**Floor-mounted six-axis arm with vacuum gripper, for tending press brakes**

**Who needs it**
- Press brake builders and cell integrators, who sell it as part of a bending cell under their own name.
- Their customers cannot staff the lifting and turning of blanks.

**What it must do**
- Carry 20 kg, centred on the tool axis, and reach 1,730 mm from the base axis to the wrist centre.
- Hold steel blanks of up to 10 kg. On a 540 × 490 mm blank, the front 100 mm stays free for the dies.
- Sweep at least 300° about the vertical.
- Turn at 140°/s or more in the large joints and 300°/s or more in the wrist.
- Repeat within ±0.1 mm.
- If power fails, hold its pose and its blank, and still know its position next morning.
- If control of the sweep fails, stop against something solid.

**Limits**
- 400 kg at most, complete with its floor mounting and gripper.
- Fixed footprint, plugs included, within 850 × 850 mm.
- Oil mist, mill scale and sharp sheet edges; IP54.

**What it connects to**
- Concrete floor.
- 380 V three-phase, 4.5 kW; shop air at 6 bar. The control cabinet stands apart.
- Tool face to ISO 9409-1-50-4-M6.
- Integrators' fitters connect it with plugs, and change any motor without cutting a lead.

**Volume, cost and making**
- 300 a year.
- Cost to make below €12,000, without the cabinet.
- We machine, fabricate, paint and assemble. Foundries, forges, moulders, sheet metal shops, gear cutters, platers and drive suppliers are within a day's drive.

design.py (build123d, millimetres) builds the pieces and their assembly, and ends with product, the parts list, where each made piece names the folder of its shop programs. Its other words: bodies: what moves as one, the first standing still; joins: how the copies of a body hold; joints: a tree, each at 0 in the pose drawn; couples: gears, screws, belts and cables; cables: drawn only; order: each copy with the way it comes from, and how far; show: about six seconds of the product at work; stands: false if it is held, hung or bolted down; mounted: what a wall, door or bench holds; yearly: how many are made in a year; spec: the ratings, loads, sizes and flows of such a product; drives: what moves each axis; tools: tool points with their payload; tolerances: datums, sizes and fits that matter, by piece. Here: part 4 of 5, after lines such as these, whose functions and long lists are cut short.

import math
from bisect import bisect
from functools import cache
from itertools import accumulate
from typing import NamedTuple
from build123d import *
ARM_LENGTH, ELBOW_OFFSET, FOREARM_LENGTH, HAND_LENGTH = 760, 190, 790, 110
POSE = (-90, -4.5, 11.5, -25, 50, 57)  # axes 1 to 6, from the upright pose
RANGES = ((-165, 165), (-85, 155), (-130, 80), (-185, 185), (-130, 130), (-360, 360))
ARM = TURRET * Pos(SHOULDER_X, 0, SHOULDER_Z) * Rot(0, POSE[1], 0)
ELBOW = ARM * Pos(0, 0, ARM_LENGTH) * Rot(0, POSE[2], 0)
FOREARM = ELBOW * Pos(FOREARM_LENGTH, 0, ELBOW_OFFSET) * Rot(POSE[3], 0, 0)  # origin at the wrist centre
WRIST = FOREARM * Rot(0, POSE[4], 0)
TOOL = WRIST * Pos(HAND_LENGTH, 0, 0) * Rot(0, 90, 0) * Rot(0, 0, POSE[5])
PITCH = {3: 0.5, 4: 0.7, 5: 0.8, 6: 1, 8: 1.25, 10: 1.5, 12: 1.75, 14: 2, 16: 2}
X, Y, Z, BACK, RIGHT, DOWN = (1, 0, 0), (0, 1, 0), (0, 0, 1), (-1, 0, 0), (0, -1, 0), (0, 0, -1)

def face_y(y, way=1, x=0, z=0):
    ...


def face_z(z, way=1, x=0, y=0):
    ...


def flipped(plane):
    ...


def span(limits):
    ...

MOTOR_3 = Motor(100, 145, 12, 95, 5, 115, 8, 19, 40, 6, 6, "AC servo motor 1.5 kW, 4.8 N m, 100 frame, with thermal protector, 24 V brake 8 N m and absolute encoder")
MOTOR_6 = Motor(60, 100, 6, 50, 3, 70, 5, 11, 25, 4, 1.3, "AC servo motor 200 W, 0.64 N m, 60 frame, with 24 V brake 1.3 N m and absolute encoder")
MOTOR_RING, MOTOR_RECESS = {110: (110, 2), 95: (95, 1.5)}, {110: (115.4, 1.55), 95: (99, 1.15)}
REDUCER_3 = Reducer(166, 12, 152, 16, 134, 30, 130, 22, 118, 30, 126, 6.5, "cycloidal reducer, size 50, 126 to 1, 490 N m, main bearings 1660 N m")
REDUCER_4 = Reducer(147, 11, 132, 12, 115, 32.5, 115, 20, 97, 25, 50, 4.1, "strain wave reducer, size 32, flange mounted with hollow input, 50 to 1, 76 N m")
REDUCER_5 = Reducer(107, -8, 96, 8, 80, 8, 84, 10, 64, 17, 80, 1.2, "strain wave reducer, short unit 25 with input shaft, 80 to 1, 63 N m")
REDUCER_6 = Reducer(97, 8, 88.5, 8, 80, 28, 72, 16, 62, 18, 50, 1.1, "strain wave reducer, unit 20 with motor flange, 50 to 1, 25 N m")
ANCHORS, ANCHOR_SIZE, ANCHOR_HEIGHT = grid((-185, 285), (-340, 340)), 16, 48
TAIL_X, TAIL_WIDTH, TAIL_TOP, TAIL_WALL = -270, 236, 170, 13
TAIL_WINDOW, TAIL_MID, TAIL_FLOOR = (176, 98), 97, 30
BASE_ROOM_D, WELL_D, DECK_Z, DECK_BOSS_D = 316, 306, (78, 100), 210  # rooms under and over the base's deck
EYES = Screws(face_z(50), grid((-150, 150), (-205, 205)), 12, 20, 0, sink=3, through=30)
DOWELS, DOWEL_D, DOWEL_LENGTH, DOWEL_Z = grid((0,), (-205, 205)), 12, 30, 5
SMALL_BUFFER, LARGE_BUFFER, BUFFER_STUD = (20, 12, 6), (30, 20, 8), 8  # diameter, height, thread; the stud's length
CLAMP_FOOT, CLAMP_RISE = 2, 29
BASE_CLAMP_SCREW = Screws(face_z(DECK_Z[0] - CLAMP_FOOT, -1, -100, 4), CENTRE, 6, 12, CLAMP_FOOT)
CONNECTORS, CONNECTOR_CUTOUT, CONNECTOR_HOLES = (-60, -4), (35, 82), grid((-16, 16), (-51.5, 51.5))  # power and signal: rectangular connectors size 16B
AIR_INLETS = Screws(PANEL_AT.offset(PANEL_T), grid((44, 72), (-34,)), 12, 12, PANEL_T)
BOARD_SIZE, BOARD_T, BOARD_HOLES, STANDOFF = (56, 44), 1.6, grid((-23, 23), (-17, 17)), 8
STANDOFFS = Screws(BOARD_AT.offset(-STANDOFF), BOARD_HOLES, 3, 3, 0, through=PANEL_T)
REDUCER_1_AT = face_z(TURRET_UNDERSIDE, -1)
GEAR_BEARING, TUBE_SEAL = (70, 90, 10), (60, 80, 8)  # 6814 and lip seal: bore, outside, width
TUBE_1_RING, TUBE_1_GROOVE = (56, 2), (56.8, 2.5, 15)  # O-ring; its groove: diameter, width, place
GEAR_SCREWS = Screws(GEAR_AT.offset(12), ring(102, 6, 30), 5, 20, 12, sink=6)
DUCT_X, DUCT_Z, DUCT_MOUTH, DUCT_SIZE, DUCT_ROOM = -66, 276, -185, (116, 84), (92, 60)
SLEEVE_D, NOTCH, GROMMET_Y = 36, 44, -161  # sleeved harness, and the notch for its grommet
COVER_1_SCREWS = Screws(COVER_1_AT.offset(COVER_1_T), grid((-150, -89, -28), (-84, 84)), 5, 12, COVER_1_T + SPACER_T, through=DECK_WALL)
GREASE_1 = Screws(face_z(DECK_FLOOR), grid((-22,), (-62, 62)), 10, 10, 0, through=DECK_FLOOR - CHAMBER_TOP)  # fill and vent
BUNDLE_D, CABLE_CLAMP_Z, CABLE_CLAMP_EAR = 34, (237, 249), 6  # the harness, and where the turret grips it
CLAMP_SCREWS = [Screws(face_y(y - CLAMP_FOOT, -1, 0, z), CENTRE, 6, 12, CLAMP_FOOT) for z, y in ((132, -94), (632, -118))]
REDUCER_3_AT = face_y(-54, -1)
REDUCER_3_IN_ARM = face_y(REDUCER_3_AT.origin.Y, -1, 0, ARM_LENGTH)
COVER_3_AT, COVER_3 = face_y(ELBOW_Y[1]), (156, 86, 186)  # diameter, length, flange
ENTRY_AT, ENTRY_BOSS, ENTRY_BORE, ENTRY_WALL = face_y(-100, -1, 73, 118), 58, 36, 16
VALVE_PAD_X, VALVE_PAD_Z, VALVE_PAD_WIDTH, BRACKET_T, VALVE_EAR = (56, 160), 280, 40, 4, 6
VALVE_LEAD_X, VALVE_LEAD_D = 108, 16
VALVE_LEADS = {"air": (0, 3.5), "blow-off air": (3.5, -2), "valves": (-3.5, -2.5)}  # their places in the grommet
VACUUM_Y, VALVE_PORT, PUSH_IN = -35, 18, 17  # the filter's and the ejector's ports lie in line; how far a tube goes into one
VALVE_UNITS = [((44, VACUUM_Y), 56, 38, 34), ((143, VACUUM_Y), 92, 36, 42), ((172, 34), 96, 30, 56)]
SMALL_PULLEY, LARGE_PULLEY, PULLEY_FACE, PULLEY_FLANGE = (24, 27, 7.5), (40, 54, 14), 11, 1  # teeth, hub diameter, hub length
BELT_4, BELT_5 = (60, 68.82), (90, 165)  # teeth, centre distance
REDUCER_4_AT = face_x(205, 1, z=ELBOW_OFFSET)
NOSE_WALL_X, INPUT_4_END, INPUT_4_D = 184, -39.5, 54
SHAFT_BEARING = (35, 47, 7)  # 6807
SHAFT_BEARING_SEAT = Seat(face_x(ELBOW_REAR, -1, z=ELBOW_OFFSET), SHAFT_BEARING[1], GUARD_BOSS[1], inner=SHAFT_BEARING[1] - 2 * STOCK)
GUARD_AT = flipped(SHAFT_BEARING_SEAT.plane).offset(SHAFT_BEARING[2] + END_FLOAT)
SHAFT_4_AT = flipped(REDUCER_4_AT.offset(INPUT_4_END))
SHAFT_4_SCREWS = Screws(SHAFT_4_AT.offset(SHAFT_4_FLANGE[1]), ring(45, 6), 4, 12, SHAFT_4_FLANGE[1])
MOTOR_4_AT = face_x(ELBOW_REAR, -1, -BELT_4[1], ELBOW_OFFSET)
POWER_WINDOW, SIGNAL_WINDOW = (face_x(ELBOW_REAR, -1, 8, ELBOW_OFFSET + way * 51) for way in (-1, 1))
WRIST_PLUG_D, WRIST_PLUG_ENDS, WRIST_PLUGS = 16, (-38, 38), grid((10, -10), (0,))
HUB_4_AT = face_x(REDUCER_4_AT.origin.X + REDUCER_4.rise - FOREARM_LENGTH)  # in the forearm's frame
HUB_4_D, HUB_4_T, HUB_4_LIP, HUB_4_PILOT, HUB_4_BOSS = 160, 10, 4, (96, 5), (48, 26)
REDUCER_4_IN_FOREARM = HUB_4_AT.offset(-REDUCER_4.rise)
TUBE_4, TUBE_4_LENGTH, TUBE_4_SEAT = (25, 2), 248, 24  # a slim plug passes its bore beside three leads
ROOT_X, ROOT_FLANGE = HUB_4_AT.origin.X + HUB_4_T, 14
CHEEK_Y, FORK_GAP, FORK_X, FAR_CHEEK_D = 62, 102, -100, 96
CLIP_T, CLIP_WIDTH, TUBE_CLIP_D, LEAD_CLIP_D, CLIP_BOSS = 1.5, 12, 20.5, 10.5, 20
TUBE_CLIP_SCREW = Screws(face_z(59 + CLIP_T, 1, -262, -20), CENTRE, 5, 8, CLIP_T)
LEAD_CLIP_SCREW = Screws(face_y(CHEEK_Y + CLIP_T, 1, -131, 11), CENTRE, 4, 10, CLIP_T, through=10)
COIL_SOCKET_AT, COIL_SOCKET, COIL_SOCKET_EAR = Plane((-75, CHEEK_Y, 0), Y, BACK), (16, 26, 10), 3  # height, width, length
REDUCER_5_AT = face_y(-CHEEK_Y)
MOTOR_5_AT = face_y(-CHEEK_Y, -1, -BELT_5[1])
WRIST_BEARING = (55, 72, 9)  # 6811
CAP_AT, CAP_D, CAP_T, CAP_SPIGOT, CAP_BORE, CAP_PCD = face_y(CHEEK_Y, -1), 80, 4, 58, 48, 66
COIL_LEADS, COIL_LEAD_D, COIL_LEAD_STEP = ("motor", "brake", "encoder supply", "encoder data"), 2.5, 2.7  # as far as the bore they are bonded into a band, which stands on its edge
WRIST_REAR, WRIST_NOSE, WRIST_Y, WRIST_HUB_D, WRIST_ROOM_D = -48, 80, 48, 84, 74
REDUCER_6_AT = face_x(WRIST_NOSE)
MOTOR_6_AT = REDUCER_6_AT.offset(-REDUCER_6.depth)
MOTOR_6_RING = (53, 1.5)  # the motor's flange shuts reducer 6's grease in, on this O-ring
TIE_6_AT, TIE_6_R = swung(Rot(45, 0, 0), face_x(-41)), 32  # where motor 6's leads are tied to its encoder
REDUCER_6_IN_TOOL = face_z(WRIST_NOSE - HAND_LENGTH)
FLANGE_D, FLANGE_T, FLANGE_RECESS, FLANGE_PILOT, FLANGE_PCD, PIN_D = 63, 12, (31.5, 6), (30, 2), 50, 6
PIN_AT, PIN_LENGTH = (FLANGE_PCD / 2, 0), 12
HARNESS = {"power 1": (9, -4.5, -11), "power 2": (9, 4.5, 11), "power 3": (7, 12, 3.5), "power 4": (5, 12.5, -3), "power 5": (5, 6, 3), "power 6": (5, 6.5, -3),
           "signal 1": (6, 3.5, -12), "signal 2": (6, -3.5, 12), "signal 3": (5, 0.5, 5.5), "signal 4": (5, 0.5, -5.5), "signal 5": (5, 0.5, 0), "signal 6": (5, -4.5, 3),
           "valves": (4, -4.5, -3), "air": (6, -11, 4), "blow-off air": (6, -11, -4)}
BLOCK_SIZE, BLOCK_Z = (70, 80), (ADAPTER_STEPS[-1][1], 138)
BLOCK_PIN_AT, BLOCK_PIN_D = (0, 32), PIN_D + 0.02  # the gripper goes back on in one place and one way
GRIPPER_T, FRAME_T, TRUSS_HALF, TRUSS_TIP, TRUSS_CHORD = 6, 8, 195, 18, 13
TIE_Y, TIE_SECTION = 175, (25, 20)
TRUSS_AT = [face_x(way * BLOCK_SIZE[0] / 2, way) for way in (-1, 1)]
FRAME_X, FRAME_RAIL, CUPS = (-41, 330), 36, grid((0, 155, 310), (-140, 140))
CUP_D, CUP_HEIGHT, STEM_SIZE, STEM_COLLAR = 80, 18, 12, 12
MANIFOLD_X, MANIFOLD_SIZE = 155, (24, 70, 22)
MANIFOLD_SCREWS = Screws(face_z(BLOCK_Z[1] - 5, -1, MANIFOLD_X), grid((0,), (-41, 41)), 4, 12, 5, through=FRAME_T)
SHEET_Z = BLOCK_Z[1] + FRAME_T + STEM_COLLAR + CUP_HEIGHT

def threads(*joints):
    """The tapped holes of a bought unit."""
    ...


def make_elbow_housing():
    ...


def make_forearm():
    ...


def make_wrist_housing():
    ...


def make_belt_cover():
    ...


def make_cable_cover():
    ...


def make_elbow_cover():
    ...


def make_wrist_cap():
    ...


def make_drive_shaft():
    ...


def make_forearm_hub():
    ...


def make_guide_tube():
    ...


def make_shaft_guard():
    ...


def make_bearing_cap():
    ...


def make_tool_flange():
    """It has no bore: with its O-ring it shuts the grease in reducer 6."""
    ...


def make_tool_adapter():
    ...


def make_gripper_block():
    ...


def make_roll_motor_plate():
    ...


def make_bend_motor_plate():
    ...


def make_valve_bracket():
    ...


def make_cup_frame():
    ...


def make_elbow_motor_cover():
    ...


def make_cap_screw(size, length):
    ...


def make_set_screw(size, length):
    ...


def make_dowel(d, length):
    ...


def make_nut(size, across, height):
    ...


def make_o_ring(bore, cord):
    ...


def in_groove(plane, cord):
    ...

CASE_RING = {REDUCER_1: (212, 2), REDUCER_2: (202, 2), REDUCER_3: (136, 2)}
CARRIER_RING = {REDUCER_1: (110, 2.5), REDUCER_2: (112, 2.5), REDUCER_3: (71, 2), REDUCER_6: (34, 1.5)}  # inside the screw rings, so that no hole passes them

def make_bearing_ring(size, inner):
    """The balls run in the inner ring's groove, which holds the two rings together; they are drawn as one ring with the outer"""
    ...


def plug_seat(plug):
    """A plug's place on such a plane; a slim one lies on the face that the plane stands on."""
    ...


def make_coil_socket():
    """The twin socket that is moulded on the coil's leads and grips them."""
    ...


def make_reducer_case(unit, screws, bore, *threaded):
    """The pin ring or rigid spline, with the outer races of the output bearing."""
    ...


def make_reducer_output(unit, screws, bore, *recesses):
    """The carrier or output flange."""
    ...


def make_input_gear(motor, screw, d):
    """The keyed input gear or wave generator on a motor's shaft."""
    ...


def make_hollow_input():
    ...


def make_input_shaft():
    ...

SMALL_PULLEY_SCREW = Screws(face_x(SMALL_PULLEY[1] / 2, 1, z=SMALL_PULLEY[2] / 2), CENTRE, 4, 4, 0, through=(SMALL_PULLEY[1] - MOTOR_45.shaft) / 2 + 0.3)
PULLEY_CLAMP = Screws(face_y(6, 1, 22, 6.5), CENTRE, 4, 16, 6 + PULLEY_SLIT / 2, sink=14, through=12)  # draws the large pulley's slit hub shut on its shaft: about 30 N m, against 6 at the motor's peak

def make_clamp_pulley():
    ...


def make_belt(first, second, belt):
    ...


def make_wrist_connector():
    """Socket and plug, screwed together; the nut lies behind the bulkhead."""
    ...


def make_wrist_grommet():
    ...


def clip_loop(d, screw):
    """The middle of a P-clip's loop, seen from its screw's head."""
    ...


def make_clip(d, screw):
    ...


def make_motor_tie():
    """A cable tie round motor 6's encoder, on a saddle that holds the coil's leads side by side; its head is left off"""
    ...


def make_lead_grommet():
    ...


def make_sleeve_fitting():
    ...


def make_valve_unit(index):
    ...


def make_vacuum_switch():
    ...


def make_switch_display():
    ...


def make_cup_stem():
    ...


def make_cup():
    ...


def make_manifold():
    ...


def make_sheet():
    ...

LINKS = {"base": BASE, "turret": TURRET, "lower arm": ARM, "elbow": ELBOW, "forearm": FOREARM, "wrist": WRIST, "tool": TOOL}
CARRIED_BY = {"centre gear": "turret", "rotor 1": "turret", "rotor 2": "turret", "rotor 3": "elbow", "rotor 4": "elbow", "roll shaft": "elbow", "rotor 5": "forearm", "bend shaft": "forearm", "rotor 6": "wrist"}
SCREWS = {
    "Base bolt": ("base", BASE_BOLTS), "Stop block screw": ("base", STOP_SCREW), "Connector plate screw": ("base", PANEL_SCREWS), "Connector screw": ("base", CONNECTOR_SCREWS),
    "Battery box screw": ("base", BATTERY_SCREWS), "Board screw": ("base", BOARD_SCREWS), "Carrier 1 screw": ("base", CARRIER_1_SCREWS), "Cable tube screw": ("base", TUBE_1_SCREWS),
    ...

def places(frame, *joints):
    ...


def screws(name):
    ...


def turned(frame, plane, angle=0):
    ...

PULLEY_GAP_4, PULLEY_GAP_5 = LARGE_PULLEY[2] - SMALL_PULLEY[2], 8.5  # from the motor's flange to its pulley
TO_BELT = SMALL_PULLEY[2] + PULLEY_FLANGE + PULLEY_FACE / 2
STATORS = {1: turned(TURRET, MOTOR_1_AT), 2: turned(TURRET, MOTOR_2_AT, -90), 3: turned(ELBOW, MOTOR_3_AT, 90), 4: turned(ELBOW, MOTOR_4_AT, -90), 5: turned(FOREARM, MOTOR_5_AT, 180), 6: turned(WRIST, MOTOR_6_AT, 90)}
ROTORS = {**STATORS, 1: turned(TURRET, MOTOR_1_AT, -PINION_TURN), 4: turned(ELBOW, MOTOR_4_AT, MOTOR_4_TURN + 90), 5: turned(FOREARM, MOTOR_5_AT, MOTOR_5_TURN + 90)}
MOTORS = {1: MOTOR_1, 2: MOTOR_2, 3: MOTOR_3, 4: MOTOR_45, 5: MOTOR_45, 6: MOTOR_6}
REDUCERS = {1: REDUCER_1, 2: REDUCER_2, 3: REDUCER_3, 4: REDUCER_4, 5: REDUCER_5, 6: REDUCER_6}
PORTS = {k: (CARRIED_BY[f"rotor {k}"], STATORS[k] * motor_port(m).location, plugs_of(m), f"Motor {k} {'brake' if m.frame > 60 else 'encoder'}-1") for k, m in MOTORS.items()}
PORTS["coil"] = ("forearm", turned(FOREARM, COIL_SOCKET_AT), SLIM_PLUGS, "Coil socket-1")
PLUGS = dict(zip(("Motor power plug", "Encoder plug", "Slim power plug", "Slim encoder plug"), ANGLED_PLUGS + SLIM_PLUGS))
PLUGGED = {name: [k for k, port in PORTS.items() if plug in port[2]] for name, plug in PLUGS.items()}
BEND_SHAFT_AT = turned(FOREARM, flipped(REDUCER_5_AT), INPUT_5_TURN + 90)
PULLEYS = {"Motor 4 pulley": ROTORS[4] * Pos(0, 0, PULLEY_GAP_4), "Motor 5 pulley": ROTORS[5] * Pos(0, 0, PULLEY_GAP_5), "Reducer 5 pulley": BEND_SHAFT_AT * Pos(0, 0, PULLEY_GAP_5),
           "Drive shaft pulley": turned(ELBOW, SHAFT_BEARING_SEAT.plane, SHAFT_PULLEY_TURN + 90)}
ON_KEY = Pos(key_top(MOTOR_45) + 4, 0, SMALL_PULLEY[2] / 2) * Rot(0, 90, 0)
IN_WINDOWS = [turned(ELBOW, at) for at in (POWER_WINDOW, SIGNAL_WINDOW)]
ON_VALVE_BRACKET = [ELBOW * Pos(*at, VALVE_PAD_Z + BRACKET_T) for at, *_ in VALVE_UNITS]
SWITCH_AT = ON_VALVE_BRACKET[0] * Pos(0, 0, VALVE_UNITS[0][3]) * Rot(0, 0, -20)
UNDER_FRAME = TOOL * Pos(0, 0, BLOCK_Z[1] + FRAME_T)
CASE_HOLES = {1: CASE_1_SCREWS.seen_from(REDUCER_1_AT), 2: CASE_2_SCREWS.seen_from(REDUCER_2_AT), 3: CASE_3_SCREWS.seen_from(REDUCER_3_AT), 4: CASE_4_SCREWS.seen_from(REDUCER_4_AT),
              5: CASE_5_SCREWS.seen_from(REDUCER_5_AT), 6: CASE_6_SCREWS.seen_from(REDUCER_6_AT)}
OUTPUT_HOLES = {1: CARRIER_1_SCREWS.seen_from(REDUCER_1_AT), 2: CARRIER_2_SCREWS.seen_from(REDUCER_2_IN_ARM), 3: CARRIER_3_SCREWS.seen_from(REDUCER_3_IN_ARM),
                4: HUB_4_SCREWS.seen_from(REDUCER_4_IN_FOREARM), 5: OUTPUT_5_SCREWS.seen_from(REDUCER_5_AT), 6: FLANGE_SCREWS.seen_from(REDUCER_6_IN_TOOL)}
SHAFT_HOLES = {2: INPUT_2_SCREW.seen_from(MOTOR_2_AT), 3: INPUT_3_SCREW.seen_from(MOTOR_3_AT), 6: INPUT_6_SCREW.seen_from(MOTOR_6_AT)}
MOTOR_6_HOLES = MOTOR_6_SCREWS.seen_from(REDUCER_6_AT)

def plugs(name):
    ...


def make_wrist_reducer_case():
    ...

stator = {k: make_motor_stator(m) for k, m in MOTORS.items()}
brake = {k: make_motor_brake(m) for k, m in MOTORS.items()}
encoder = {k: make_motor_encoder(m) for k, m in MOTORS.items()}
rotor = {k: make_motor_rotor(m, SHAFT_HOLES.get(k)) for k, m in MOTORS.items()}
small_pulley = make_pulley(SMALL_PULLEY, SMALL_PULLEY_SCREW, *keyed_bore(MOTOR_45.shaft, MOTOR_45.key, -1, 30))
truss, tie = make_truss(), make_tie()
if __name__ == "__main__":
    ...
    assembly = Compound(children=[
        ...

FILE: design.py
        ARM * in_groove(REDUCER_3_IN_ARM.offset(REDUCER_3.rise), CARRIER_RING[REDUCER_3][1]) * make_o_ring(*CARRIER_RING[REDUCER_3]),  # Carrier 3 O-ring-1
        *screws("Carrier 3 screw"),  # Carrier 3 screw
        ELBOW * make_elbow_housing(),  # Elbow housing-1
        turned(ELBOW, REDUCER_3_AT) * make_reducer_case(REDUCER_3, CASE_HOLES[3], 0),  # Reducer 3 case-1
        ELBOW * in_groove(flipped(REDUCER_3_AT), CASE_RING[REDUCER_3][1]) * make_o_ring(*CASE_RING[REDUCER_3]),  # Case 3 O-ring-1
        *screws("Reducer 3 screw"),  # Reducer 3 screw
        ROTORS[3] * make_input_gear(MOTOR_3, SHAFT_HOLES[3], 32),  # Reducer 3 input gear-1
        *screws("Input gear 3 screw"),  # Input gear 3 screw
        STATORS[3] * stator[3],  # Motor 3 stator-1
        STATORS[3] * brake[3],  # Motor 3 brake-1
        STATORS[3] * encoder[3],  # Motor 3 encoder-1
        ROTORS[3] * rotor[3],  # Motor 3 rotor-1
        STATORS[3] * in_groove(face_z(0, -1), MOTOR_RING[MOTOR_3.pilot][1]) * make_o_ring(*MOTOR_RING[MOTOR_3.pilot]),  # Motor 3 O-ring-1
        *screws("Motor 3 screw"),  # Motor 3 screw
        turned(ELBOW, COVER_3_AT) * make_elbow_motor_cover(),  # Elbow motor cover-1
        *screws("Elbow motor cover screw"),  # Elbow motor cover screw
        turned(ELBOW, ENTRY_AT) * make_sleeve_fitting(),  # Sleeve fitting-1
        *screws("Sleeve fitting screw"),  # Sleeve fitting screw
        # axis 4
        turned(ELBOW, REDUCER_4_AT) * make_reducer_case(REDUCER_4, CASE_HOLES[4], INPUT_4_D + 1),  # Reducer 4 housing-1
        *screws("Reducer 4 screw"),  # Reducer 4 screw
        turned(FOREARM, REDUCER_4_IN_FOREARM) * make_reducer_output(REDUCER_4, OUTPUT_HOLES[4], 45),  # Reducer 4 output-1
        turned(ELBOW, REDUCER_4_AT) * make_hollow_input(),  # Reducer 4 wave generator-1
        turned(ELBOW, SHAFT_4_AT) * make_drive_shaft(),  # Drive shaft-1
        *screws("Drive shaft screw"),  # Drive shaft screw
        turned(ELBOW, flipped(SHAFT_BEARING_SEAT.plane)) * make_bearing_ring(SHAFT_BEARING, True),  # Shaft bearing inner ring-1
        turned(ELBOW, flipped(SHAFT_BEARING_SEAT.plane)) * make_bearing_ring(SHAFT_BEARING, False),  # Shaft bearing outer ring-1
        turned(ELBOW, GUARD_AT) * make_shaft_guard(),  # Shaft guard-1
        PULLEYS["Drive shaft pulley"] * make_clamp_pulley(),  # Drive shaft pulley-1
        places(PULLEYS["Drive shaft pulley"], PULLEY_CLAMP)[0] * make_cap_screw(PULLEY_CLAMP.size, PULLEY_CLAMP.length),  # Pulley clamp screw-1
        STATORS[4] * stator[4],  # Motor 4 stator-1
        STATORS[4] * brake[4],  # Motor 4 brake-1
        STATORS[4] * encoder[4],  # Motor 4 encoder-1
        ROTORS[4] * rotor[4],  # Motor 4 rotor-1
        *screws("Motor 4 screw"),  # Motor 4 screw
        turned(ELBOW, MOTOR_4_AT) * make_roll_motor_plate(),  # Roll motor plate-1
        *screws("Roll plate screw"),  # Roll plate screw
        *[PULLEYS[name] * small_pulley for name in ("Motor 4 pulley", "Motor 5 pulley", "Reducer 5 pulley")],  # Pulley
        *[PULLEYS[name] * ON_KEY * make_set_screw(4, 4) for name in ("Motor 4 pulley", "Motor 5 pulley", "Reducer 5 pulley")],  # Pulley set screw
        turned(ELBOW, SHAFT_BEARING_SEAT.plane.offset(PULLEY_GAP_4 + TO_BELT)) * make_belt(LARGE_PULLEY, SMALL_PULLEY, BELT_4),  # Roll belt-1
        *[place * make_wrist_grommet() for place in IN_WINDOWS],  # Wrist grommet
        *[IN_WINDOWS[0] * Pos(*p) * make_wrist_connector() for p in WRIST_PLUGS],  # Wrist power connector
        *[IN_WINDOWS[1] * Pos(*p) * make_wrist_connector() for p in WRIST_PLUGS],  # Wrist signal connector
        ELBOW * make_elbow_cover(),  # Elbow cover-1
        *screws("Elbow cover screw"),  # Elbow cover screw
        ELBOW * Pos(0, 0, VALVE_PAD_Z) * make_valve_bracket(),  # Valve bracket-1
        *screws("Valve bracket screw, thread lock"),  # Valve bracket screw, thread lock
        ELBOW * Pos(VALVE_LEAD_X, 0, VALVE_PAD_Z) * make_lead_grommet(),  # Lead grommet-1
        ON_VALVE_BRACKET[0] * make_valve_unit(0),  # Vacuum filter-1
        SWITCH_AT * make_vacuum_switch(),  # Vacuum switch-1
        SWITCH_AT * make_switch_display(),  # Vacuum switch display-1
        ON_VALVE_BRACKET[1] * make_valve_unit(1),  # Vacuum ejector-1
        ON_VALVE_BRACKET[2] * make_valve_unit(2),  # Solenoid valve-1
        *screws("Valve screw"),  # Valve screw
        turned(FOREARM, HUB_4_AT) * make_forearm_hub(),  # Forearm hub-1
        *screws("Forearm hub screw"),  # Forearm hub screw
        turned(FOREARM, HUB_4_AT.offset(HUB_4_BOSS[1] - TUBE_4_LENGTH)) * make_guide_tube(),  # Guide tube-1
        FOREARM * make_forearm(),  # Forearm-1
        *screws("Forearm screw"),  # Forearm screw
        turned(FOREARM, TUBE_CLIP_SCREW.plane) * make_clip(TUBE_CLIP_D, TUBE_CLIP_SCREW),  # Tube clip-1
        *screws("Tube clip screw"),  # Tube clip screw
        turned(FOREARM, LEAD_CLIP_SCREW.plane) * make_clip(LEAD_CLIP_D, LEAD_CLIP_SCREW),  # Lead clip-1
        *screws("Lead clip screw"),  # Lead clip screw
        # axis 5
        turned(FOREARM, REDUCER_5_AT) * make_reducer_case(REDUCER_5, CASE_HOLES[5], 25),  # Reducer 5 housing-1
        *screws("Reducer 5 screw"),  # Reducer 5 screw
        turned(WRIST, REDUCER_5_AT) * make_reducer_output(REDUCER_5, OUTPUT_HOLES[5], 25),  # Reducer 5 output-1
        BEND_SHAFT_AT * Rot(180, 0, 0) * make_input_shaft(),  # Reducer 5 wave generator-1
        STATORS[5] * stator[5],  # Motor 5 stator-1
        STATORS[5] * brake[5],  # Motor 5 brake-1
        STATORS[5] * encoder[5],  # Motor 5 encoder-1
        ROTORS[5] * rotor[5],  # Motor 5 rotor-1
        *screws("Motor 5 screw"),  # Motor 5 screw
        turned(FOREARM, MOTOR_5_AT) * make_bend_motor_plate(),  # Bend motor plate-1
        *screws("Bend plate screw"),  # Bend plate screw
        turned(FOREARM, MOTOR_5_AT.offset(PULLEY_GAP_5 + TO_BELT)) * make_belt(SMALL_PULLEY, SMALL_PULLEY, BELT_5),  # Bend belt-1
        FOREARM * make_belt_cover(),  # Belt cover-1
        *screws("Belt cover screw"),  # Belt cover screw
        turned(FOREARM, CAP_AT) * make_bearing_cap(),  # Bearing cap-1
        *screws("Bearing cap screw"),  # Bearing cap screw
        turned(FOREARM, face_y(WRIST_Y, -1)) * make_bearing_ring(WRIST_BEARING, True),  # Wrist bearing inner ring-1
        turned(WRIST, face_y(WRIST_Y, -1)) * make_bearing_ring(WRIST_BEARING, False),  # Wrist bearing outer ring-1
        FOREARM * make_cable_cover(),  # Cable cover-1
        *screws("Cable cover screw"),  # Cable cover screw
        WRIST * make_wrist_housing(),  # Wrist housing-1
        *screws("Wrist housing screw"),  # Wrist housing screw
        WRIST * make_wrist_cap(),  # Wrist cap-1
        *screws("Wrist cap screw"),  # Wrist cap screw
        # axis 6
        turned(WRIST, REDUCER_6_AT) * make_wrist_reducer_case(),  # Reducer 6 housing-1
        *screws("Reducer 6 screw"),  # Reducer 6 screw
        turned(TOOL, REDUCER_6_IN_TOOL) * make_reducer_output(REDUCER_6, OUTPUT_HOLES[6], FLANGE_PILOT[0]),  # Reducer 6 output-1
        ROTORS[6] * make_input_gear(MOTOR_6, SHAFT_HOLES[6], 29.5),  # Reducer 6 wave generator-1
        *screws("Wave generator screw"),  # Wave generator screw
        STATORS[6] * stator[6],  # Motor 6 stator-1
        STATORS[6] * brake[6],  # Motor 6 brake-1
        STATORS[6] * encoder[6],  # Motor 6 encoder-1
        ROTORS[6] * rotor[6],  # Motor 6 rotor-1
        WRIST * in_groove(flipped(MOTOR_6_AT), MOTOR_6_RING[1]) * make_o_ring(*MOTOR_6_RING),  # Motor 6 O-ring-1
        *screws("Motor 6 screw"),  # Motor 6 screw
        turned(WRIST, TIE_6_AT) * make_motor_tie(),  # Motor 6 cable tie-1
        TOOL * in_groove(REDUCER_6_IN_TOOL.offset(REDUCER_6.rise), CARRIER_RING[REDUCER_6][1]) * make_o_ring(*CARRIER_RING[REDUCER_6]),  # Flange O-ring-1
        TOOL * make_tool_flange(),  # Tool flange-1
        *screws("Tool flange screw"),  # Tool flange screw
        # motor plugs
        turned(FOREARM, COIL_SOCKET_AT) * make_coil_socket(),  # Coil socket-1
        *screws("Coil socket screw"),  # Coil socket screw
        *plugs("Motor power plug"),  # Motor power plug
        *plugs("Encoder plug"),  # Encoder plug
        *plugs("Slim power plug"),  # Slim power plug
        *plugs("Slim encoder plug"),  # Slim encoder plug
        # gripper
        *[TOOL * Pos(*p, z - PIN_LENGTH / 2) * make_dowel(PIN_D, PIN_LENGTH) for p, z in ((PIN_AT, 0), (BLOCK_PIN_AT, BLOCK_Z[0]))],  # Tool pin
        TOOL * make_tool_adapter(),  # Tool adapter-1
        *screws("Adapter screw"),  # Adapter screw
        TOOL * make_gripper_block(),  # Gripper block-1
        *screws("Gripper block screw"),  # Gripper block screw
        *[turned(TOOL, at) * truss for at in TRUSS_AT],  # Truss
        *screws("Truss screw, thread lock"),  # Truss screw, thread lock
        *screws("Truss ring screw"),  # Truss ring screw
        *[TOOL * Pos(0, y, BLOCK_Z[1]) * tie for y in (-TIE_Y, TIE_Y)],  # Tie
        *screws("Tie screw"),  # Tie screw
        TOOL * Pos(0, 0, BLOCK_Z[1]) * make_cup_frame(),  # Cup frame-1
        *screws("Cup frame screw"),  # Cup frame screw
        *[UNDER_FRAME * Pos(*p) * make_cup_stem() for p in CUPS],  # Cup stem
        *[UNDER_FRAME * Pos(*p) * make_cup() for p in CUPS],  # Suction cup
        *[UNDER_FRAME * Pos(*p, -FRAME_T - 6) * make_nut(STEM_SIZE, 18, 6) for p in CUPS],  # Stem nut
        turned(TOOL, MANIFOLD_SCREWS.plane.offset(-MANIFOLD_SCREWS.grip)) * make_manifold(),  # Vacuum manifold-1
        *screws("Manifold screw"),  # Manifold screw
        TOOL * Pos(0, 0, SHEET_Z) * make_sheet(),  # Sheet blank-1
    ])


# ================================================================ pieces
BLUE, DARK, BLACK, BLACK_ALU = "#1c84d6 paint", "#38383b paint", "black paint", "#18181a anodised aluminium"
MADE = {
    "Floor plate": ("mild steel S235", BLUE), "Base": ("cast iron", BLUE), "Stop block": ("structural steel S355", BLUE), "Connector gasket": ("rubber NBR", "black rubber"),
    "Connector plate": ("mild steel S235", "zinc steel"), "Battery board": ("FR4", "green plastic"), "Cable tube": ("steel C45", "blackened steel"),
    "Centre gear": ("case-hardening steel 16MnCr5", "bright steel"), "Pinion": ("case-hardening steel 16MnCr5", "bright steel"), "Turret": ("ductile iron", BLUE),
    "Motor hood": ("ABS V0", "#38383b plastic"), "Hood gasket": ("foam", "black rubber"), "Box gasket": ("rubber NBR", "black rubber"), "Box cover": ("mild steel S235", DARK),
    "Shoulder motor cover": ("aluminium 3003-H14", DARK), "Lower arm": ("ductile iron", BLUE), "Elbow housing": ("aluminium A356", BLUE), "Elbow motor cover": ("aluminium 3003-H14", DARK), "Drive shaft": ("steel C45", "bright steel"),
    "Roll motor plate": ("mild steel S235", "zinc steel"), "Elbow cover": ("aluminium A356", BLUE), "Valve bracket": ("mild steel S235", BLACK), "Forearm hub": ("steel C45", BLUE),
    "Guide tube": ("aluminium 6063-T6", "aluminium"), "Forearm": ("aluminium A356", BLUE), "Bend motor plate": ("mild steel S235", "zinc steel"), "Belt cover": ("aluminium A356", BLUE),
    "Bearing cap": ("steel C45", "blackened steel"), "Cable cover": ("aluminium A356", BLUE), "Wrist housing": ("aluminium A356", BLUE), "Wrist cap": ("aluminium A356", BLUE),
    "Tool flange": ("steel C45", "zinc steel"), "Tool adapter": ("aluminium 6061-T6", "aluminium"), "Gripper block": ("aluminium 6061-T6", BLACK_ALU), "Truss": ("aluminium 6061-T6", BLACK_ALU),
    "Tie": ("aluminium 6061-T6", BLACK_ALU), "Cup frame": ("aluminium 6061-T6", BLACK_ALU), "Shaft guard": ("aluminium 6063-T6", "aluminium"),
}


def bought(name, material, finish, grams, **more):
    return {"bought": name, "material": material, "finish": finish, "grams": round(grams, 1), **more}


def thread(male, d, start, end):
    return [{"male": male, "d": d, "pitch": PITCH[d], "from": [0, 0, start], "to": [0, 0, end]}]


def motor_pieces(k):
    m, tapped_end = MOTORS[k], {"threads": threads(SHAFT_HOLES[k])} if k in SHAFT_HOLES else {}
    return {f"Motor {k} stator": bought(m.name, "electrical steel", BLACK, 570 * m.kg), f"Motor {k} brake": bought(m.name, "steel", BLACK, 170 * m.kg),
            f"Motor {k} encoder": bought(m.name, "PBT-GF30", "#a8281e plastic", 30 * m.kg), f"Motor {k} rotor": bought(m.name, "steel", "bright steel", 230 * m.kg, **tapped_end)}


def reducer_pieces(k):
    r = REDUCERS[k]
    case, output, wave = ("case", "carrier", "input gear") if r in CASE_RING else ("housing", "output", "wave generator")
    into_input = {1: threads(GEAR_SCREWS.seen_from(REDUCER_1_AT)), 4: threads(SHAFT_4_SCREWS.seen_from(REDUCER_4_AT))}
    return {f"Reducer {k} {case}": bought(r.name, "alloy steel", BLUE if k in (2, 3, 4) else "grey steel", (270 if r in CASE_RING else 680) * r.kg, threads=threads(MOTOR_6_HOLES) if k == 6 else []),
            f"Reducer {k} {output}": bought(r.name, "bearing steel", "grey steel", (700 if r in CASE_RING else 250) * r.kg, threads=threads(OUTPUT_HOLES[k])),
            f"Reducer {k} {wave}": bought(r.name, "alloy steel", "bright steel", (30 if r in CASE_RING else 70) * r.kg, threads=into_input.get(k, []))}


def bearing_pieces(name, number, size, grams):
    text = f"ball bearing {number}-2RS, thin section, {size[0]} x {size[1]} x {size[2]}"
    return {f"{name} {part} ring": bought(text, "bearing steel", "bright steel", grams * share) for part, share in (("inner", 0.4), ("outer", 0.6))}


def connector_pieces(name, insert):
    socket = f"rectangular connector {insert}, in a bulkhead housing"
    return {f"{name} socket": bought(socket, "aluminium", "#b4b2a8 paint", 260), f"{name} socket lever": bought(socket, "PC", "#45484a plastic", 30),
            f"{name} plug": bought(f"rectangular plug {insert}, in a hood with top entry", "aluminium", "#cfcdc2 paint", 340)}


def o_ring(size):
    return {"bought": "ORING {:g}x{:g}".format(*size), "material": "rubber NBR", "finish": "black rubber"}


PAINTED_OVER = ("Reducer 2 screw", "Carrier 2 screw", "Carrier 3 screw", "Forearm screw", "Belt cover screw", "Cable cover screw", "Wrist cap screw", "Elbow cover screw")
POWER_INSERT, SIGNAL_INSERT = "size 16B, 40 poles and earth, 500 V 16 A, coded for power", "size 16B, 72 poles and screen, 250 V 10 A, coded for signals"
RUBBER_BUFFER, HARD_BUFFER = "rubber buffer 20 x 12, M6 stud", "polyurethane buffer 30 x 20, 90 Shore A, M8 stud"
CUP, SWITCH = "vacuum suction cup 80 mm, flat, nitrile, on M12 bulkhead stem, 169 N", "vacuum switch with display, 24 V"
PIECES = {
    **{name: {"folder": name.lower().replace(" ", "_"), "material": material, "finish": finish} for name, (material, finish) in MADE.items()},
    **{name: {"bought": f"ISO{10642 if s.flush else 4762} M{s.size}x{s.length}", "finish": BLUE if name in PAINTED_OVER else "blackened steel" if name == "Base bolt" else "zinc steel"} for name, (_, s, *_) in SCREWS.items()},
    **{name: piece for k in MOTORS for name, piece in {**motor_pieces(k), **reducer_pieces(k)}.items()},
    **bearing_pieces("Gear bearing", 6814, GEAR_BEARING, 135), **bearing_pieces("Shaft bearing", 6807, SHAFT_BEARING, 29), **bearing_pieces("Wrist bearing", 6811, WRIST_BEARING, 83),
    **{f"{where} {k} O-ring": o_ring(size) for k in (1, 2, 3) for where, size in (("Case", CASE_RING[REDUCERS[k]]), ("Carrier", CARRIER_RING[REDUCERS[k]]), ("Motor", MOTOR_RING[MOTORS[k].pilot]))},
    "Tube O-ring": o_ring(TUBE_1_RING), "Motor 6 O-ring": o_ring(MOTOR_6_RING), "Flange O-ring": o_ring(CARRIER_RING[REDUCER_6]), "Cable clamp spacer": bought("spacer sleeve 10 x 5.3 x 10", "steel", "zinc steel", 4.4),
    "Hood spacer": bought("spacer ring 8 x 5.3 x 2", "steel", "zinc steel", 0.4),
    "Earth terminal": bought("bare ring terminal 6 mm2, M6", "copper, tinned", "tin", 2.1), "Earth washer": bought("spring lock washer M6, DIN 127 B, 6.1 x 11.8 x 1.6", "steel", "zinc steel", 0.9),
    "Floor anchor": bought("bonded anchor rod M16", "steel", "zinc steel", 75, threads=thread(True, ANCHOR_SIZE, 0, ANCHOR_HEIGHT)),

    "Anchor washer": {"bought": "ISO7089 M16"}, "Anchor nut": {"bought": "ISO4032 M16"}, "Stem nut": {"bought": "ISO4035 M12"}, "Air inlet nut": {"bought": "ISO4035 M12"},
    "Base dowel": {"bought": f"ISO2338 {DOWEL_D}x{DOWEL_LENGTH}"}, "Tool pin": {"bought": f"ISO2338 {PIN_D}x{PIN_LENGTH}"},
    "Grease port screw": {"bought": "ISO4026 M10x10"}, "Grease plug": {"bought": "ISO4026 M10x10"}, "Drain plug": {"bought": "ISO4026 M14x12"},
    "Pinion set screw": {"bought": "ISO4026 M5x6"}, "Pulley set screw": {"bought": "ISO4026 M4x4"}, "Pulley clamp screw": {"bought": f"ISO4762 M{PULLEY_CLAMP.size}x{PULLEY_CLAMP.length}"},
    "Lifting eye": bought("eye bolt DIN 580 M12", "steel", "zinc steel", 180, threads=thread(True, 12, 0, -EYES.length)),
    "Buffer stud": bought(RUBBER_BUFFER, "steel", "zinc steel", 7, threads=thread(True, SMALL_BUFFER[2], 0, -BUFFER_STUD)), "Buffer": bought(RUBBER_BUFFER, "rubber NR", "black rubber", 4),
    "Large buffer stud": bought(HARD_BUFFER, "steel", "zinc steel", 14, threads=thread(True, LARGE_BUFFER[2], 0, -BUFFER_STUD)), "Large buffer": bought(HARD_BUFFER, "TPU", "black rubber", 14),
    **connector_pieces("Power", POWER_INSERT), **connector_pieces("Signal", SIGNAL_INSERT),
    "Air inlet": bought("reducing push-in bulkhead fitting M12, 8 to 6 mm tube", "brass", "nickel", 20, threads=thread(True, 12, 0, -AIR_INLETS.length)),
    "Battery box": bought("encoder battery box with two lithium cells ER14505, 3.6 V 4.8 Ah", "ABS", "#c9b79a plastic", 70),
    "Board standoff": bought("hexagon standoff M3 x 8, male and female", "brass", "nickel", 1.5, threads=thread(True, 3, 0, -STANDOFFS.length) + thread(False, 3, STANDOFF, 2)),
    "Tube seal": bought("rotary shaft seal 60 x 80 x 8, type A, nbr", "rubber NBR", "black rubber", 28),
    "Harness grommet": bought("split grommet for 36 mm sleeve", "rubber EPDM", "#55524e rubber", 30), "Tube bush": bought("edge protection bush for a 52 mm hole", "PA6", "black plastic", 6),
    "Cable clamp": bought("split cable clamp 34 mm on a flange, rubber lined", "PA6-GF30", "black plastic", 25), "Motor 6 cable tie": bought("cable tie 4.8 x 200 with saddle", "PA6", "black plastic", 2),
    "Tube clip": bought("P-clip 20 mm, nylon, 12 wide", "PA6", "white plastic", 2), "Lead clip": bought("P-clip 10 mm, rubber lined, 12 wide", "steel", "zinc steel", 5),
    "Lead grommet": bought("split cable grommet 16 mm, three holes", "rubber EPDM", "black rubber", 3),
    "Harness clamp": bought("hose clamp 37 mm on a screw foot", "stainless steel 304", "bright steel", 35),
    "Sleeve fitting": bought("split flanged gland for 36 mm sleeve, with strain relief", "PA6", "#55524e plastic", 25), "Wrist grommet": bought("split grommet 44 x 20, two holes", "rubber EPDM", "black rubber", 8),
    "Wrist power connector": bought("round connector M12, M-coded, 5 poles and earth, 630 V 8 A, socket and plug", "PBT-GF30", "black plastic", 30),
    "Wrist signal connector": bought("round connector M12, A-coded, 8 poles, screened, 30 V 2 A, socket and plug", "PBT-GF30", "#2f7a3c plastic", 30),
    "Motor power plug": bought("angled servo power plug, keyed and latching, 3 poles and earth 630 V 30 A, 2 brake poles", "PA6", "black plastic", 25),
    "Encoder plug": bought("angled encoder plug, keyed and latching, 7 poles, screened, 30 V 2 A", "PA6", "#2f7a3c plastic", 12),
    "Slim power plug": bought("latching plug, 3 mm pitch, keyed, 5 poles and earth, 600 V 8 A", "PA6", "black plastic", 3),
    "Slim encoder plug": bought("latching plug, 2 mm pitch, keyed, 6 poles and screen, 30 V 2 A", "PA6", "#2f7a3c plastic", 2),
    "Coil socket": bought("twin socket for latching plugs, 600 V 8 A and 30 V 2 A, moulded on four FEP robot leads of 2.5 mm", "PA6", "black plastic", 9),
    "Pulley": bought("timing pulley HTD 5M, 24 teeth, 9 mm belt, bore 14, keyway", "aluminium 6061", "aluminium", 42, threads=threads(SMALL_PULLEY_SCREW)),
    "Drive shaft pulley": bought("timing pulley HTD 5M, 40 teeth, 9 mm belt, bore 34, slit clamp hub", "aluminium 6061", "aluminium", 120, threads=threads(PULLEY_CLAMP)),
    "Roll belt": bought("timing belt HTD 5M, 5 mm pitch, 9 wide, endless, 300 long, 60 teeth", "rubber", "black rubber", 9),
    "Bend belt": bought("timing belt HTD 5M, 5 mm pitch, 9 wide, endless, 450 long, 90 teeth", "rubber", "black rubber", 14),
    "Vacuum filter": bought("vacuum filter with check valve", "PC", "#23262c plastic", 70, threads=thread(False, 10, VALVE_UNITS[0][3], VALVE_UNITS[0][3] - 8)),
    "Vacuum switch": bought(SWITCH, "PBT-GF30", "white plastic", 40, threads=thread(True, 10, 0, -6)), "Vacuum switch display": bought(SWITCH, "PC", "#58f0a8 plastic", 2),
    "Vacuum ejector": bought("multi-stage vacuum ejector, 100 l/min", "PBT-GF30", "white plastic", 160),
    "Solenoid valve": bought("twin solenoid valve, 2/2 normally open for the ejector and 2/2 normally closed for the blow-off, 24 V 2 W each", "aluminium", BLACK, 190),
    "Cup stem": bought(CUP, "brass", "nickel", 42, threads=thread(True, STEM_SIZE, 0, -FRAME_T - 12)), "Suction cup": bought(CUP, "rubber NBR", "black rubber", 25),
    "Vacuum manifold": bought("vacuum manifold with eight push-in ports", "aluminium 6061", BLACK_ALU, 85),
    "Sheet blank": bought("steel blank 540 x 490 x 1.5", "galvanised steel DX51D", "#8d8d84 steel", 3120, prop=True),
}
COUNTS = {"Floor anchor": len(ANCHORS), "Anchor washer": len(ANCHORS), "Anchor nut": len(ANCHORS), "Base dowel": len(DOWELS), "Lifting eye": len(EYES.points), "Air inlet": len(AIR_INLETS.points),
          "Air inlet nut": len(AIR_INLETS.points), "Hood spacer": len(COVER_1_SCREWS.points),
          "Board standoff": len(BOARD_HOLES), "Harness clamp": len(CLAMP_SCREWS) + 1, "Cable clamp spacer": 2, "Tool pin": 2, "Grease plug": 4, "Grease port screw": len(GREASE_1.points), "Truss": 2, "Tie": 2,
          **dict.fromkeys(("Wrist grommet", "Wrist power connector", "Wrist signal connector"), 2), **dict.fromkeys(("Cup stem", "Suction cup", "Stem nut"), len(CUPS)),
          **{name: len(ports) for name, ports in PLUGGED.items()}, **{name: sum(len(s.points) for s in joints) for name, (_, *joints) in SCREWS.items()}}


def every(*names):
    """All copies of these pieces; a name with its number stands for that copy alone."""
    return [copy for name in names for copy in ([f"{name}-{k + 1}" for k in range(COUNTS.get(name, 1))] if name in PIECES else [name])]


def plugs_on(*ports):
    return [f"{name}-{PLUGGED[name].index(k) + 1}" for k in ports for name in PLUGS if k in PLUGGED[name]]


def fixed_part(k):
    return [f"Motor {k} {part}" for part in ("stator", "brake", "encoder")]


def whole_motor(k):
    return [*fixed_part(k), f"Motor {k} rotor"]


BODIES = {
    "base": ["Floor plate", "Base", "Reducer 1 carrier"],
    "turret": ["Turret", "Reducer 1 case", "Case 1 O-ring", "Gear bearing outer ring", "Tube seal", "Grease port screw", *fixed_part(1), "Motor 1 O-ring", "Motor hood", "Hood gasket", "Hood spacer",
               "Cable clamp", "Cable clamp spacer", "Harness grommet", "Box gasket", "Box cover", "Reducer 2 case", "Case 2 O-ring", *fixed_part(2), "Motor 2 O-ring", "Shoulder motor cover",
               "Grease plug-3", "Buffer stud-1", "Buffer-1", "Large buffer stud-3", "Large buffer-3", *plugs_on(1, 2)],
    "centre gear": ["Centre gear", "Reducer 1 input gear", "Gear bearing inner ring"],
    "rotor 1": ["Motor 1 rotor", "Pinion", "Pinion set screw"],
    "rotor 2": ["Motor 2 rotor", "Reducer 2 input gear"],
    "lower arm": ["Lower arm", "Reducer 2 carrier", "Carrier 2 O-ring", "Reducer 3 carrier", "Carrier 3 O-ring", "Grease plug-1", "Grease plug-2", "Harness clamp-1", "Harness clamp-2", "Buffer stud-3", "Buffer-3"],
    "elbow": ["Elbow housing", "Reducer 3 case", "Case 3 O-ring", *fixed_part(3), "Motor 3 O-ring", "Elbow motor cover", "Sleeve fitting", "Grease plug-4", "Lead grommet", "Buffer stud-2", "Buffer-2", "Reducer 4 housing",
              "Shaft guard", "Shaft bearing outer ring", *fixed_part(4), "Roll motor plate", "Roll belt", "Wrist grommet", "Wrist power connector", "Wrist signal connector", "Elbow cover", "Valve bracket",
              "Vacuum filter", "Vacuum switch", "Vacuum switch display", "Vacuum ejector", "Solenoid valve", *plugs_on(3, 4)],
    "rotor 3": ["Motor 3 rotor", "Reducer 3 input gear"],
    "roll shaft": ["Drive shaft", "Reducer 4 wave generator", "Shaft bearing inner ring", "Drive shaft pulley", "Pulley clamp screw"],
    "rotor 4": ["Motor 4 rotor", "Pulley-1", "Pulley set screw-1"],
    "forearm": ["Forearm", "Forearm hub", "Reducer 4 output", "Guide tube", "Tube clip", "Lead clip", "Reducer 5 housing", *fixed_part(5), "Bend motor plate", "Bend belt", "Belt cover", "Bearing cap",
                "Wrist bearing inner ring", "Cable cover", "Coil socket", *plugs_on(5, "coil")],
    "bend shaft": ["Reducer 5 wave generator", "Pulley-3", "Pulley set screw-3"],
    "rotor 5": ["Motor 5 rotor", "Pulley-2", "Pulley set screw-2"],
    "wrist": ["Wrist housing", "Reducer 5 output", "Wrist bearing outer ring", "Wrist cap", "Reducer 6 housing", *fixed_part(6), "Motor 6 O-ring", "Motor 6 cable tie", *plugs_on(6)],
    "rotor 6": ["Motor 6 rotor", "Reducer 6 wave generator"],
    # only the vacuum holds the blank on the cups; it is listed with the tool
    "tool": ["Tool flange", "Reducer 6 output", "Flange O-ring", "Tool pin", "Tool adapter", "Gripper block", "Truss", "Tie", "Cup frame", "Cup stem", "Suction cup", "Stem nut", "Vacuum manifold", "Sheet blank"],
}


# ================================================================ joints and drives
def point(frame, *p):
    return [round(v, 3) for v in (frame * Pos(*p)).position]


def way(frame, *v):
    return [round(c, 6) for c in ((frame * Pos(*v)).position - frame.position).normalized()]


def axis_joint(k, on, moves, axis):
    frame, (low, high) = LINKS[moves], RANGES[k - 1]
    return {"name": f"axis {k}", "type": "hinge", "on": on, "moves": moves, "at": point(frame, *((0, 0, 130) if k == 1 else (HUB_4_AT.origin.X, 0, 0) if k == 4 else (0, 0, 0))), "axis": way(frame, *axis),
            "range": [low - POSE[k - 1], high - POSE[k - 1]]}


def spinning(name, place):
    return {"name": name, "type": "hinge", "on": CARRIED_BY[name], "moves": name, "at": point(place, 0, 0, 0), "axis": way(place, *Z)}


def geared(follower, k, sense, *between):
    return {"follows": follower, "drive": f"axis {k}", "ratio": sense * REDUCERS[k].ratio, "between": every(*between), "unit": True}


def drive(k, rated, peak, speed):
    return {"joint": f"axis {k}", "by": every(f"Motor {k} stator", f"Motor {k} rotor"), "rated": rated, "peak": peak, "speed": speed, "brake": True}


# ================================================================ cables
def lead(d, finish, *stops):
    """A cable through (body, point) or (body, point, direction), each in its link's frame."""
    spots = [Vector(*point(LINKS[s[0]], *s[1])) for s in stops]
    steps = [b - a for a, b in zip(spots, spots[1:])]
    around = [steps[0], *(a.normalized() * b.length + b.normalized() * a.length for a, b in zip(steps, steps[1:])), steps[-1]]
    return {"d": d, "finish": finish, "through": [[s[0], list(p), way(LINKS[s[0]], *s[2]) if len(s) > 2 else list(t.normalized())] for s, p, t in zip(stops, spots, around)]}


def on(link, *stops):
    return [(link, *s) if isinstance(s[0], tuple) else (link, s) for s in stops]


def arc(centre, start, axis, *angles):
    """Points and headings on a circle, from start round the axis through centre."""
    spokes = [(Vector(start) - Vector(centre)).rotate(Axis((0, 0, 0), axis), a) for a in angles]
    return [(tuple(Vector(centre) + spoke), tuple(Vector(axis).cross(spoke))) for spoke in spokes]


def bends(start, heading, *turns):
    """Points and headings on arcs that follow one another from start; each is a radius, an axis and an angle."""
    stops = [(start, heading)]
    for r, axis, angle in turns:
        (p, along), count = stops[-1], math.ceil(angle / 30)
        stops += arc(Vector(p) + Vector(axis).cross(Vector(along)).normalized() * r, p, axis, *[angle * (k + 1) / count for k in range(count)])
    return stops[1:]


def strand(name, middle_line):
    """One lead of the bundle keeps its place beside the middle line; in the upright pose it lies without twist."""
    offset, before, stops = Vector(0, *HARNESS[name][1:]), Vector(X), []
    for link, p, heading in middle_line:
        if (hinge := before.cross(Vector(heading))).length > 1e-6:
            offset = offset.rotate(Axis((0, 0, 0), hinge), before.get_angle(Vector(heading)))
        stops.append((link, tuple(Vector(p) + offset), heading))
        before = Vector(heading)
    return stops


# Behind the connector plate the harness lies in a service loop, with 300 mm to spare: the plate is drawn out, wired and opened while the robot stands bolted down.
# Axis 1: the harness is gripped by the base's clamp and the turret's clamp, and by nothing between them. There it lies loose in a loop under the deck and rises through the tube:
# 600 mm for 165 degrees each way, or 275 degrees a metre in cable that is rated for 360. The loop gives the length that the outer leads need as they wind up.
CLAMP_X, CLAMP_Z, LOOP_Z, LOOP_R, RISE_R, TOP_R = BASE_CLAMP_SCREW.plane.origin.X, DECK_Z[0] - CLAMP_RISE, 44, 57, 45, 34
SERVICE_AT, SERVICE_R = (-20, 82, CLAMP_Z), 45
SERVICE_LOOP = [((-150, 46, CLAMP_Z), (1, 0.7, 0)), *arc(SERVICE_AT, (SERVICE_AT[0], SERVICE_AT[1] + SERVICE_R, CLAMP_Z), DOWN, -35, 0, 45, 90, 135, 180),
                *arc((CLAMP_X + SERVICE_R, SERVICE_AT[1] - 2 * SERVICE_R, CLAMP_Z), (CLAMP_X + SERVICE_R, SERVICE_AT[1] - SERVICE_R, CLAMP_Z), Z, 0, 45, 90)]
TO_TURRET = [*on("base", *SERVICE_LOOP, *arc((CLAMP_X + LOOP_R, -LOOP_R, CLAMP_Z), (CLAMP_X, -LOOP_R, CLAMP_Z), Z, 0, 45, 90),
                 *arc((RISE_R, -LOOP_R, LOOP_Z), (RISE_R, -2 * LOOP_R, LOOP_Z), Z, 0, 60, 120), *arc((RISE_R, 0, LOOP_Z + RISE_R), (RISE_R, 0, LOOP_Z), Y, 0, 45, 90)),
             *on("turret", *[((0, 0, z), Z) for z in CABLE_CLAMP_Z])]
TO_BOX = Rot(0, 0, -118)
SLEEVE_WAY = [*on("turret", ((-16, GROMMET_Y, DUCT_Z), X), ((40, GROMMET_Y, DUCT_Z), X), ((172, -143, 410), (0.05, 0.06, 1))),
              *on("lower arm", ((0, -123, 148), Z), ((0, -136, 310), (0, -0.08, 1)), ((0, -150, 490), (0, -0.03, 1)), ((0, -147, 654), Z), ((7, -182, 720), (0.2, -0.75, 0.65)), ((35, -243, 775), (0.5, -0.15, 0.85))),
              *on("elbow", ((62, -215, 92), (0.3, 0.7, 0.7)), ((73, -104, 118), Y))]
TO_ELBOW = [*TO_TURRET, *on("turret", *arc(point(TO_BOX, TOP_R, 0, CABLE_CLAMP_Z[1]), (0, 0, CABLE_CLAMP_Z[1]), way(TO_BOX, *Y), 30, 60, 90),
                            *arc((-16, GROMMET_Y + 42, DUCT_Z), (-16, GROMMET_Y, DUCT_Z), Z, -120, -80, -40)), *SLEEVE_WAY, ("elbow", (73, -76, 118), Y)]


def from_base(name, middle_line, *onward):
    """A lead in one length from its socket or inlet on the connector plate, along the bundle and on."""
    d, y, z = HARNESS[name]
    if "air" in name:
        (u, v), finish = AIR_INLETS.points[name != "air"], AIR
        start = (TAIL_X + 7, -u, TAIL_MID + v)
    else:
        u, finish = (CONNECTORS[0], POWER) if "power" in name else (CONNECTORS[1], BLACK if name == "valves" else SIGNAL)
        start = (TAIL_X + 11, y - u, 80 + z)
    return lead(d, finish, ("base", start, X), *strand(name, middle_line), *onward)


def into_plug(k, kind, beside=0):
    """Where a lead enters the power plug (0) or the encoder plug (1) of a motor or of the coil."""
    link, place, pair, _ = PORTS[k]
    plug = pair[kind]
    frame = LINKS[link].inverse() * place * plug_seat(plug)
    end, heading = ((-plug.depth / 2 - plug.tail, beside, plug.height / 2), X) if plug.tail else ((0, beside, plug.height), DOWN)
    return link, point(frame, *end), way(frame, *heading)


def to_motor(k, kind, *way_there):
    return [*on(PORTS[k][0], *way_there), into_plug(k, kind)]


def wrist_plug(window, k, end):
    """Where a lead meets the socket (0) or the plug (1) of motor k's connector."""
    return tuple(window.from_local_coords((*WRIST_PLUGS[k - 5], WRIST_PLUG_ENDS[end]))), BACK


def through_forearm(window, k):
    """From the plug, round behind the pulley and forward through the guide tube. Nothing grips these leads for the next 600 mm, in which they take the twist of axis 4."""
    (x, y, z), _ = wrist_plug(window, k, 1)
    dy, dz = 3.5 if k == 6 else -3.5, math.copysign(3.5, z - ELBOW_OFFSET)
    start, end = Vector(x, y, z), Vector(x, dy, ELBOW_OFFSET + dz)
    return [*on("elbow", *arc((start + end) / 2, start, Vector(X).cross(start - end), 0, 45, 90, 135, 180)), ("forearm", (ROOT_X + 20, dy, dz), X)]


def to_coil(window, kind, *to_port):
    """Out of the cable port, over motor 5's plugs and through the clip on the cheek."""
    x, y, z = LEAD_CLIP_SCREW.plane.from_local_coords(clip_loop(LEAD_CLIP_D, LEAD_CLIP_SCREW))
    return [*through_forearm(window, 6), *to_motor("coil", kind, *to_port, *[((x + u, y, z + (2.6 if kind else -2.6)), X) for u in (-CLIP_WIDTH / 2, CLIP_WIDTH / 2)])]


# Axis 5: from their socket motor 6's four thin leads wind in like a clock spring. Two and a half turns open and close in the bearing cap's cup, and a turn more goes down its bore.
# They are tied to the motor's encoder: 700 mm between socket and tie for 130 degrees each way. Wound tight, they still bend at 7.5 diameters or more.
COIL_R, COIL_START, COIL_STEPS, COIL_DROP = (36.8, 22.4), 220, (19, 9), 41  # outer and inner radius; eighths of a turn in the cup and in the bore; how far they go down the bore


def coil_lead(k):
    y, (flat, deep), coil = CHEEK_Y + CAP_T + (k + 0.6) * COIL_LEAD_STEP, COIL_STEPS, []
    for j in range(flat + deep + 1):
        link, angle = ("forearm", COIL_START + 45 * j) if j < flat else ("wrist", COIL_START + 45 * j + POSE[4])
        before, here, after = [Vector(COIL_R[0] + span(COIL_R) * min(t / flat, 1), y - COIL_DROP * (max(t - flat, 0) / deep) ** 1.5, 0) for t in (j - 1, j, j + 1)]
        coil.append((link, point(Rot(0, -angle, 0), *here), way(Rot(0, -angle, 0), *(after - before + Vector(0, 0, here.X * math.pi / 2)))))
    tie = [(tuple(TIE_6_AT.from_local_coords((TIE_6_R, (1.5 - k) * COIL_LEAD_STEP, z))), BACK) for z in (3, -3)]
    plug = into_plug(6, k // 2, (0.5 - k % 2) * COIL_LEAD_STEP)
    over = bends(*tie[1], (tie[1][0][0] - plug[1][0], Z, 90))  # behind the tie they lie still, and turn back to their plugs
    x, across, z = over[-1][0]
    r = min(across - plug[1][1], z - plug[1][2] - 1)
    down = bends((x, plug[1][1] + r, z), RIGHT, (r, X, 90))
    return lead(COIL_LEAD_D, SIGNAL if k > 1 else POWER, ("forearm", (COIL_SOCKET_AT.origin.X + COIL_SOCKET[2], y, -8), X), *coil, *on("wrist", *tie, *over, *down), plug)


def to_valves(name, inside, *outside):
    """Round the shaft guard and up through the grommet in the valve pad."""
    x, y = VALVE_LEADS[name]
    return from_base(name, TO_ELBOW, *on("elbow", *inside, *[((VALVE_LEAD_X + x, y, z), Z) for z in (VALVE_PAD_Z - 18, VALVE_PAD_Z + 8)], *outside))


def spiral(port, r, turns):
    """A spiral hose's turns as they lie drawn in over the manifold, and its bend down into its port"""
    (x, y, z), pitch, stops = SPIRAL_AT, SPIRAL_PITCH, []
    for k in range(round(8 * turns), -1, -1):
        turn = Pos(x, y, z - pitch * k / 8) * Rot(0, 0, -45 * k)
        stops.append((tuple(point(turn, 0, r, 0)), way(turn, -r, 0, pitch / (2 * math.pi) * (k > 0))))
    return [*stops, *bends(*stops[-1], (x - MANIFOLD_X, Y, 90)), ((MANIFOLD_X, port, BLOCK_Z[1] - MANIFOLD_SIZE[2]), Z)]


def to_gripper(d, in_clip, port, turns, to_clip, loop):
    """Through the clip on the forearm, in a loose loop on the wrist's left side, and through its spiral to the manifold."""
    x, y, z = TUBE_CLIP_SCREW.plane.from_local_coords(clip_loop(TUBE_CLIP_D, TUBE_CLIP_SCREW))
    links = ("forearm", "forearm", "wrist", "tool")
    return lead(d, TUBE, *to_clip, ("forearm", (x, y + in_clip, z), X), *zip(links, loop), *on("tool", *spiral(port, port - SPIRAL_AT[1], turns)))


def to_cup(x, y):
    side, top = math.copysign(1, y), BLOCK_Z[1] - 22
    port = MANIFOLD_X + 8 * (x - MANIFOLD_X) / MANIFOLD_X
    return lead(6, TUBE, *on("tool", ((port, side * 26, top), DOWN), ((port + x) / 2, side * 26 + 0.6 * (y - side * 26), top - 46), ((x, y, top), Z)))


POWER, SIGNAL, EARTH, TUBE, AIR, SLEEVE = "#d8651c rubber", "#2f7a3c rubber", "#9fc22e rubber", "#c9d3e6 plastic", "#2aa7dc plastic", "#77716a fabric"
SWITCH_LEAD = "#17457e rubber"
SPIRAL_AT, SPIRAL_PITCH = (MANIFOLD_X + 40, -38, 54), 14  # the blow-off tube's turns lie inside the vacuum tube's
POWER_PLUG, SIGNAL_PLUG = (-u for u in CONNECTORS)
PORT_Z = VALVE_PAD_Z + BRACKET_T + VALVE_PORT
# Supply: the cabinet is left out. It holds the main switch and fuses, the six servo drivers, the 24 V supply and the two-channel stop circuit, which cuts the drivers and lets the brakes fall.
#   Drive power, 380 V three-phase from the drivers through the power plug: motor 1 7 A (21 peak), motor 2 8.5 A (25), motor 3 4 A (12), motors 4 and 5 1.6 A each, motor 6 1 A.
#   In the power plug each phase of motors 1 and 2 has two 16 A contacts side by side; with the other phases and the brakes, 36 of its 40 poles are taken.
#   Earth: a green and yellow lead of 6 mm2 from the power plug to the earth screw in the base, and a core in each power cable to the motor's frame.
#   Brakes, 24 V 3.5 A in all from the brake relays: one pair in each motor's power cable.
#   Encoders, 5 V 0.9 A and a data pair each from the drivers through the signal plug; 3.6 V from the battery box by way of the battery board keeps their turn counts.
#   Tool, 24 V 0.5 A from the cabinet's outputs and inputs in the signal trunk: the valve's two coils and the vacuum switch.
#   Air: one inlet feeds the ejector at 6 bar through the first valve, the other blows the sheet off at 2 bar through the second. Without current the first stands open and the second shut, so the ejector draws on. With both shut, the filter's check valve keeps the vacuum.
# Each motor has a power cable and a screened encoder cable of its own, each with a keyed, latching plug. With the air tubes and the valves' lead they run unbroken from the connector plate, through split grommets and the sleeve.
# The two tubes to the gripper are spiral hoses with long straight ends. From the clip to the manifold they have 1,510 and 1,370 mm, of which the spirals take up 720 and 660; the most that
# they need is 920 mm, with axis 6 at -360. They slide in the clip, so the spirals also feed axis 4, which at -185 needs 590 of the 615 mm that lie before it.
CABLES = [
    # motor 1's leads have a loop to spare, so that they hang over the deck while it is lowered in
    from_base("power 1", TO_TURRET, *to_motor(1, 0, *bends(strand("power 1", TO_TURRET)[-1][1], Z, (31, (-0.6, 0.8, 0), 90), (31, Z, 225)), (-29, 2, 294))),
    from_base("signal 1", TO_TURRET, *to_motor(1, 1, (-15, 3, 276), (-44, 75, 277), (24, 76, 241), (13, 5, 285), (-6, 4, 291))),
    from_base("power 2", TO_TURRET, *to_motor(2, 0, (36, 0, 291), (101, 27, 309), (158, 55, 345), (170, 58, 387), (169, 66, 404))),
    from_base("signal 2", TO_TURRET, *to_motor(2, 1, (22, 19, 288), (88, 51, 310), (139, 59, 351), (147, 55, 387), (148, 88, 416))),
    lead(5, EARTH, *on("base", ((TAIL_X + 11, POWER_PLUG, 122), X), (-215, 66, 128), (-178, 84, 100), (-208, 95, 67), (-240, 90, 100), (-205, 84, 136), (-177, 62, 106),
                       ((-173, 34, 90), RIGHT), ((-173, 18, 90), RIGHT))),
    lead(3, "red rubber", *on("base", ((-270, -56, 86), X), *arc((-240, -56, 86), (-240, -56, 74), RIGHT, 0, 60, 120, 180), ((-259, -56, 98), BACK))),
    lead(5, SIGNAL, *on("base", ((-259, -50, 123), X), ((-228, -24, 122), Y), ((-259, SIGNAL_PLUG, 122), BACK))),
    lead(SLEEVE_D, SLEEVE, *SLEEVE_WAY),
    from_base("power 3", TO_ELBOW, *to_motor(3, 0, (71, -19, 94), (49, 8, 67), (8, 25, 57))),
    from_base("signal 3", TO_ELBOW, *to_motor(3, 1, (72, -20, 102), (52, 16, 71), (20, 34, 58))),
    # the leads of motor 4 have 100 mm to spare, so that it is plugged in before it enters its window
    from_base("power 4", TO_ELBOW, *to_motor(4, 0, (94, -22, 107), (138, -27, 130), (162, -56, 149))),
    from_base("signal 4", TO_ELBOW, *to_motor(4, 1, (103, -25, 119), (137, -39, 127), (152, -66, 153))),
    from_base("power 5", TO_ELBOW, *on("elbow", (93, -39, 119), (99, -23, 128), (94, -9, 136), wrist_plug(POWER_WINDOW, 5, 0))),
    from_base("power 6", TO_ELBOW, *on("elbow", (109, -32, 113), (119, -6, 112), (108, 18, 133), wrist_plug(POWER_WINDOW, 6, 0))),
    from_base("signal 5", TO_ELBOW, *on("elbow", (92, -7, 130), (120, 29, 174), (119, 22, 217), wrist_plug(SIGNAL_WINDOW, 5, 0))),
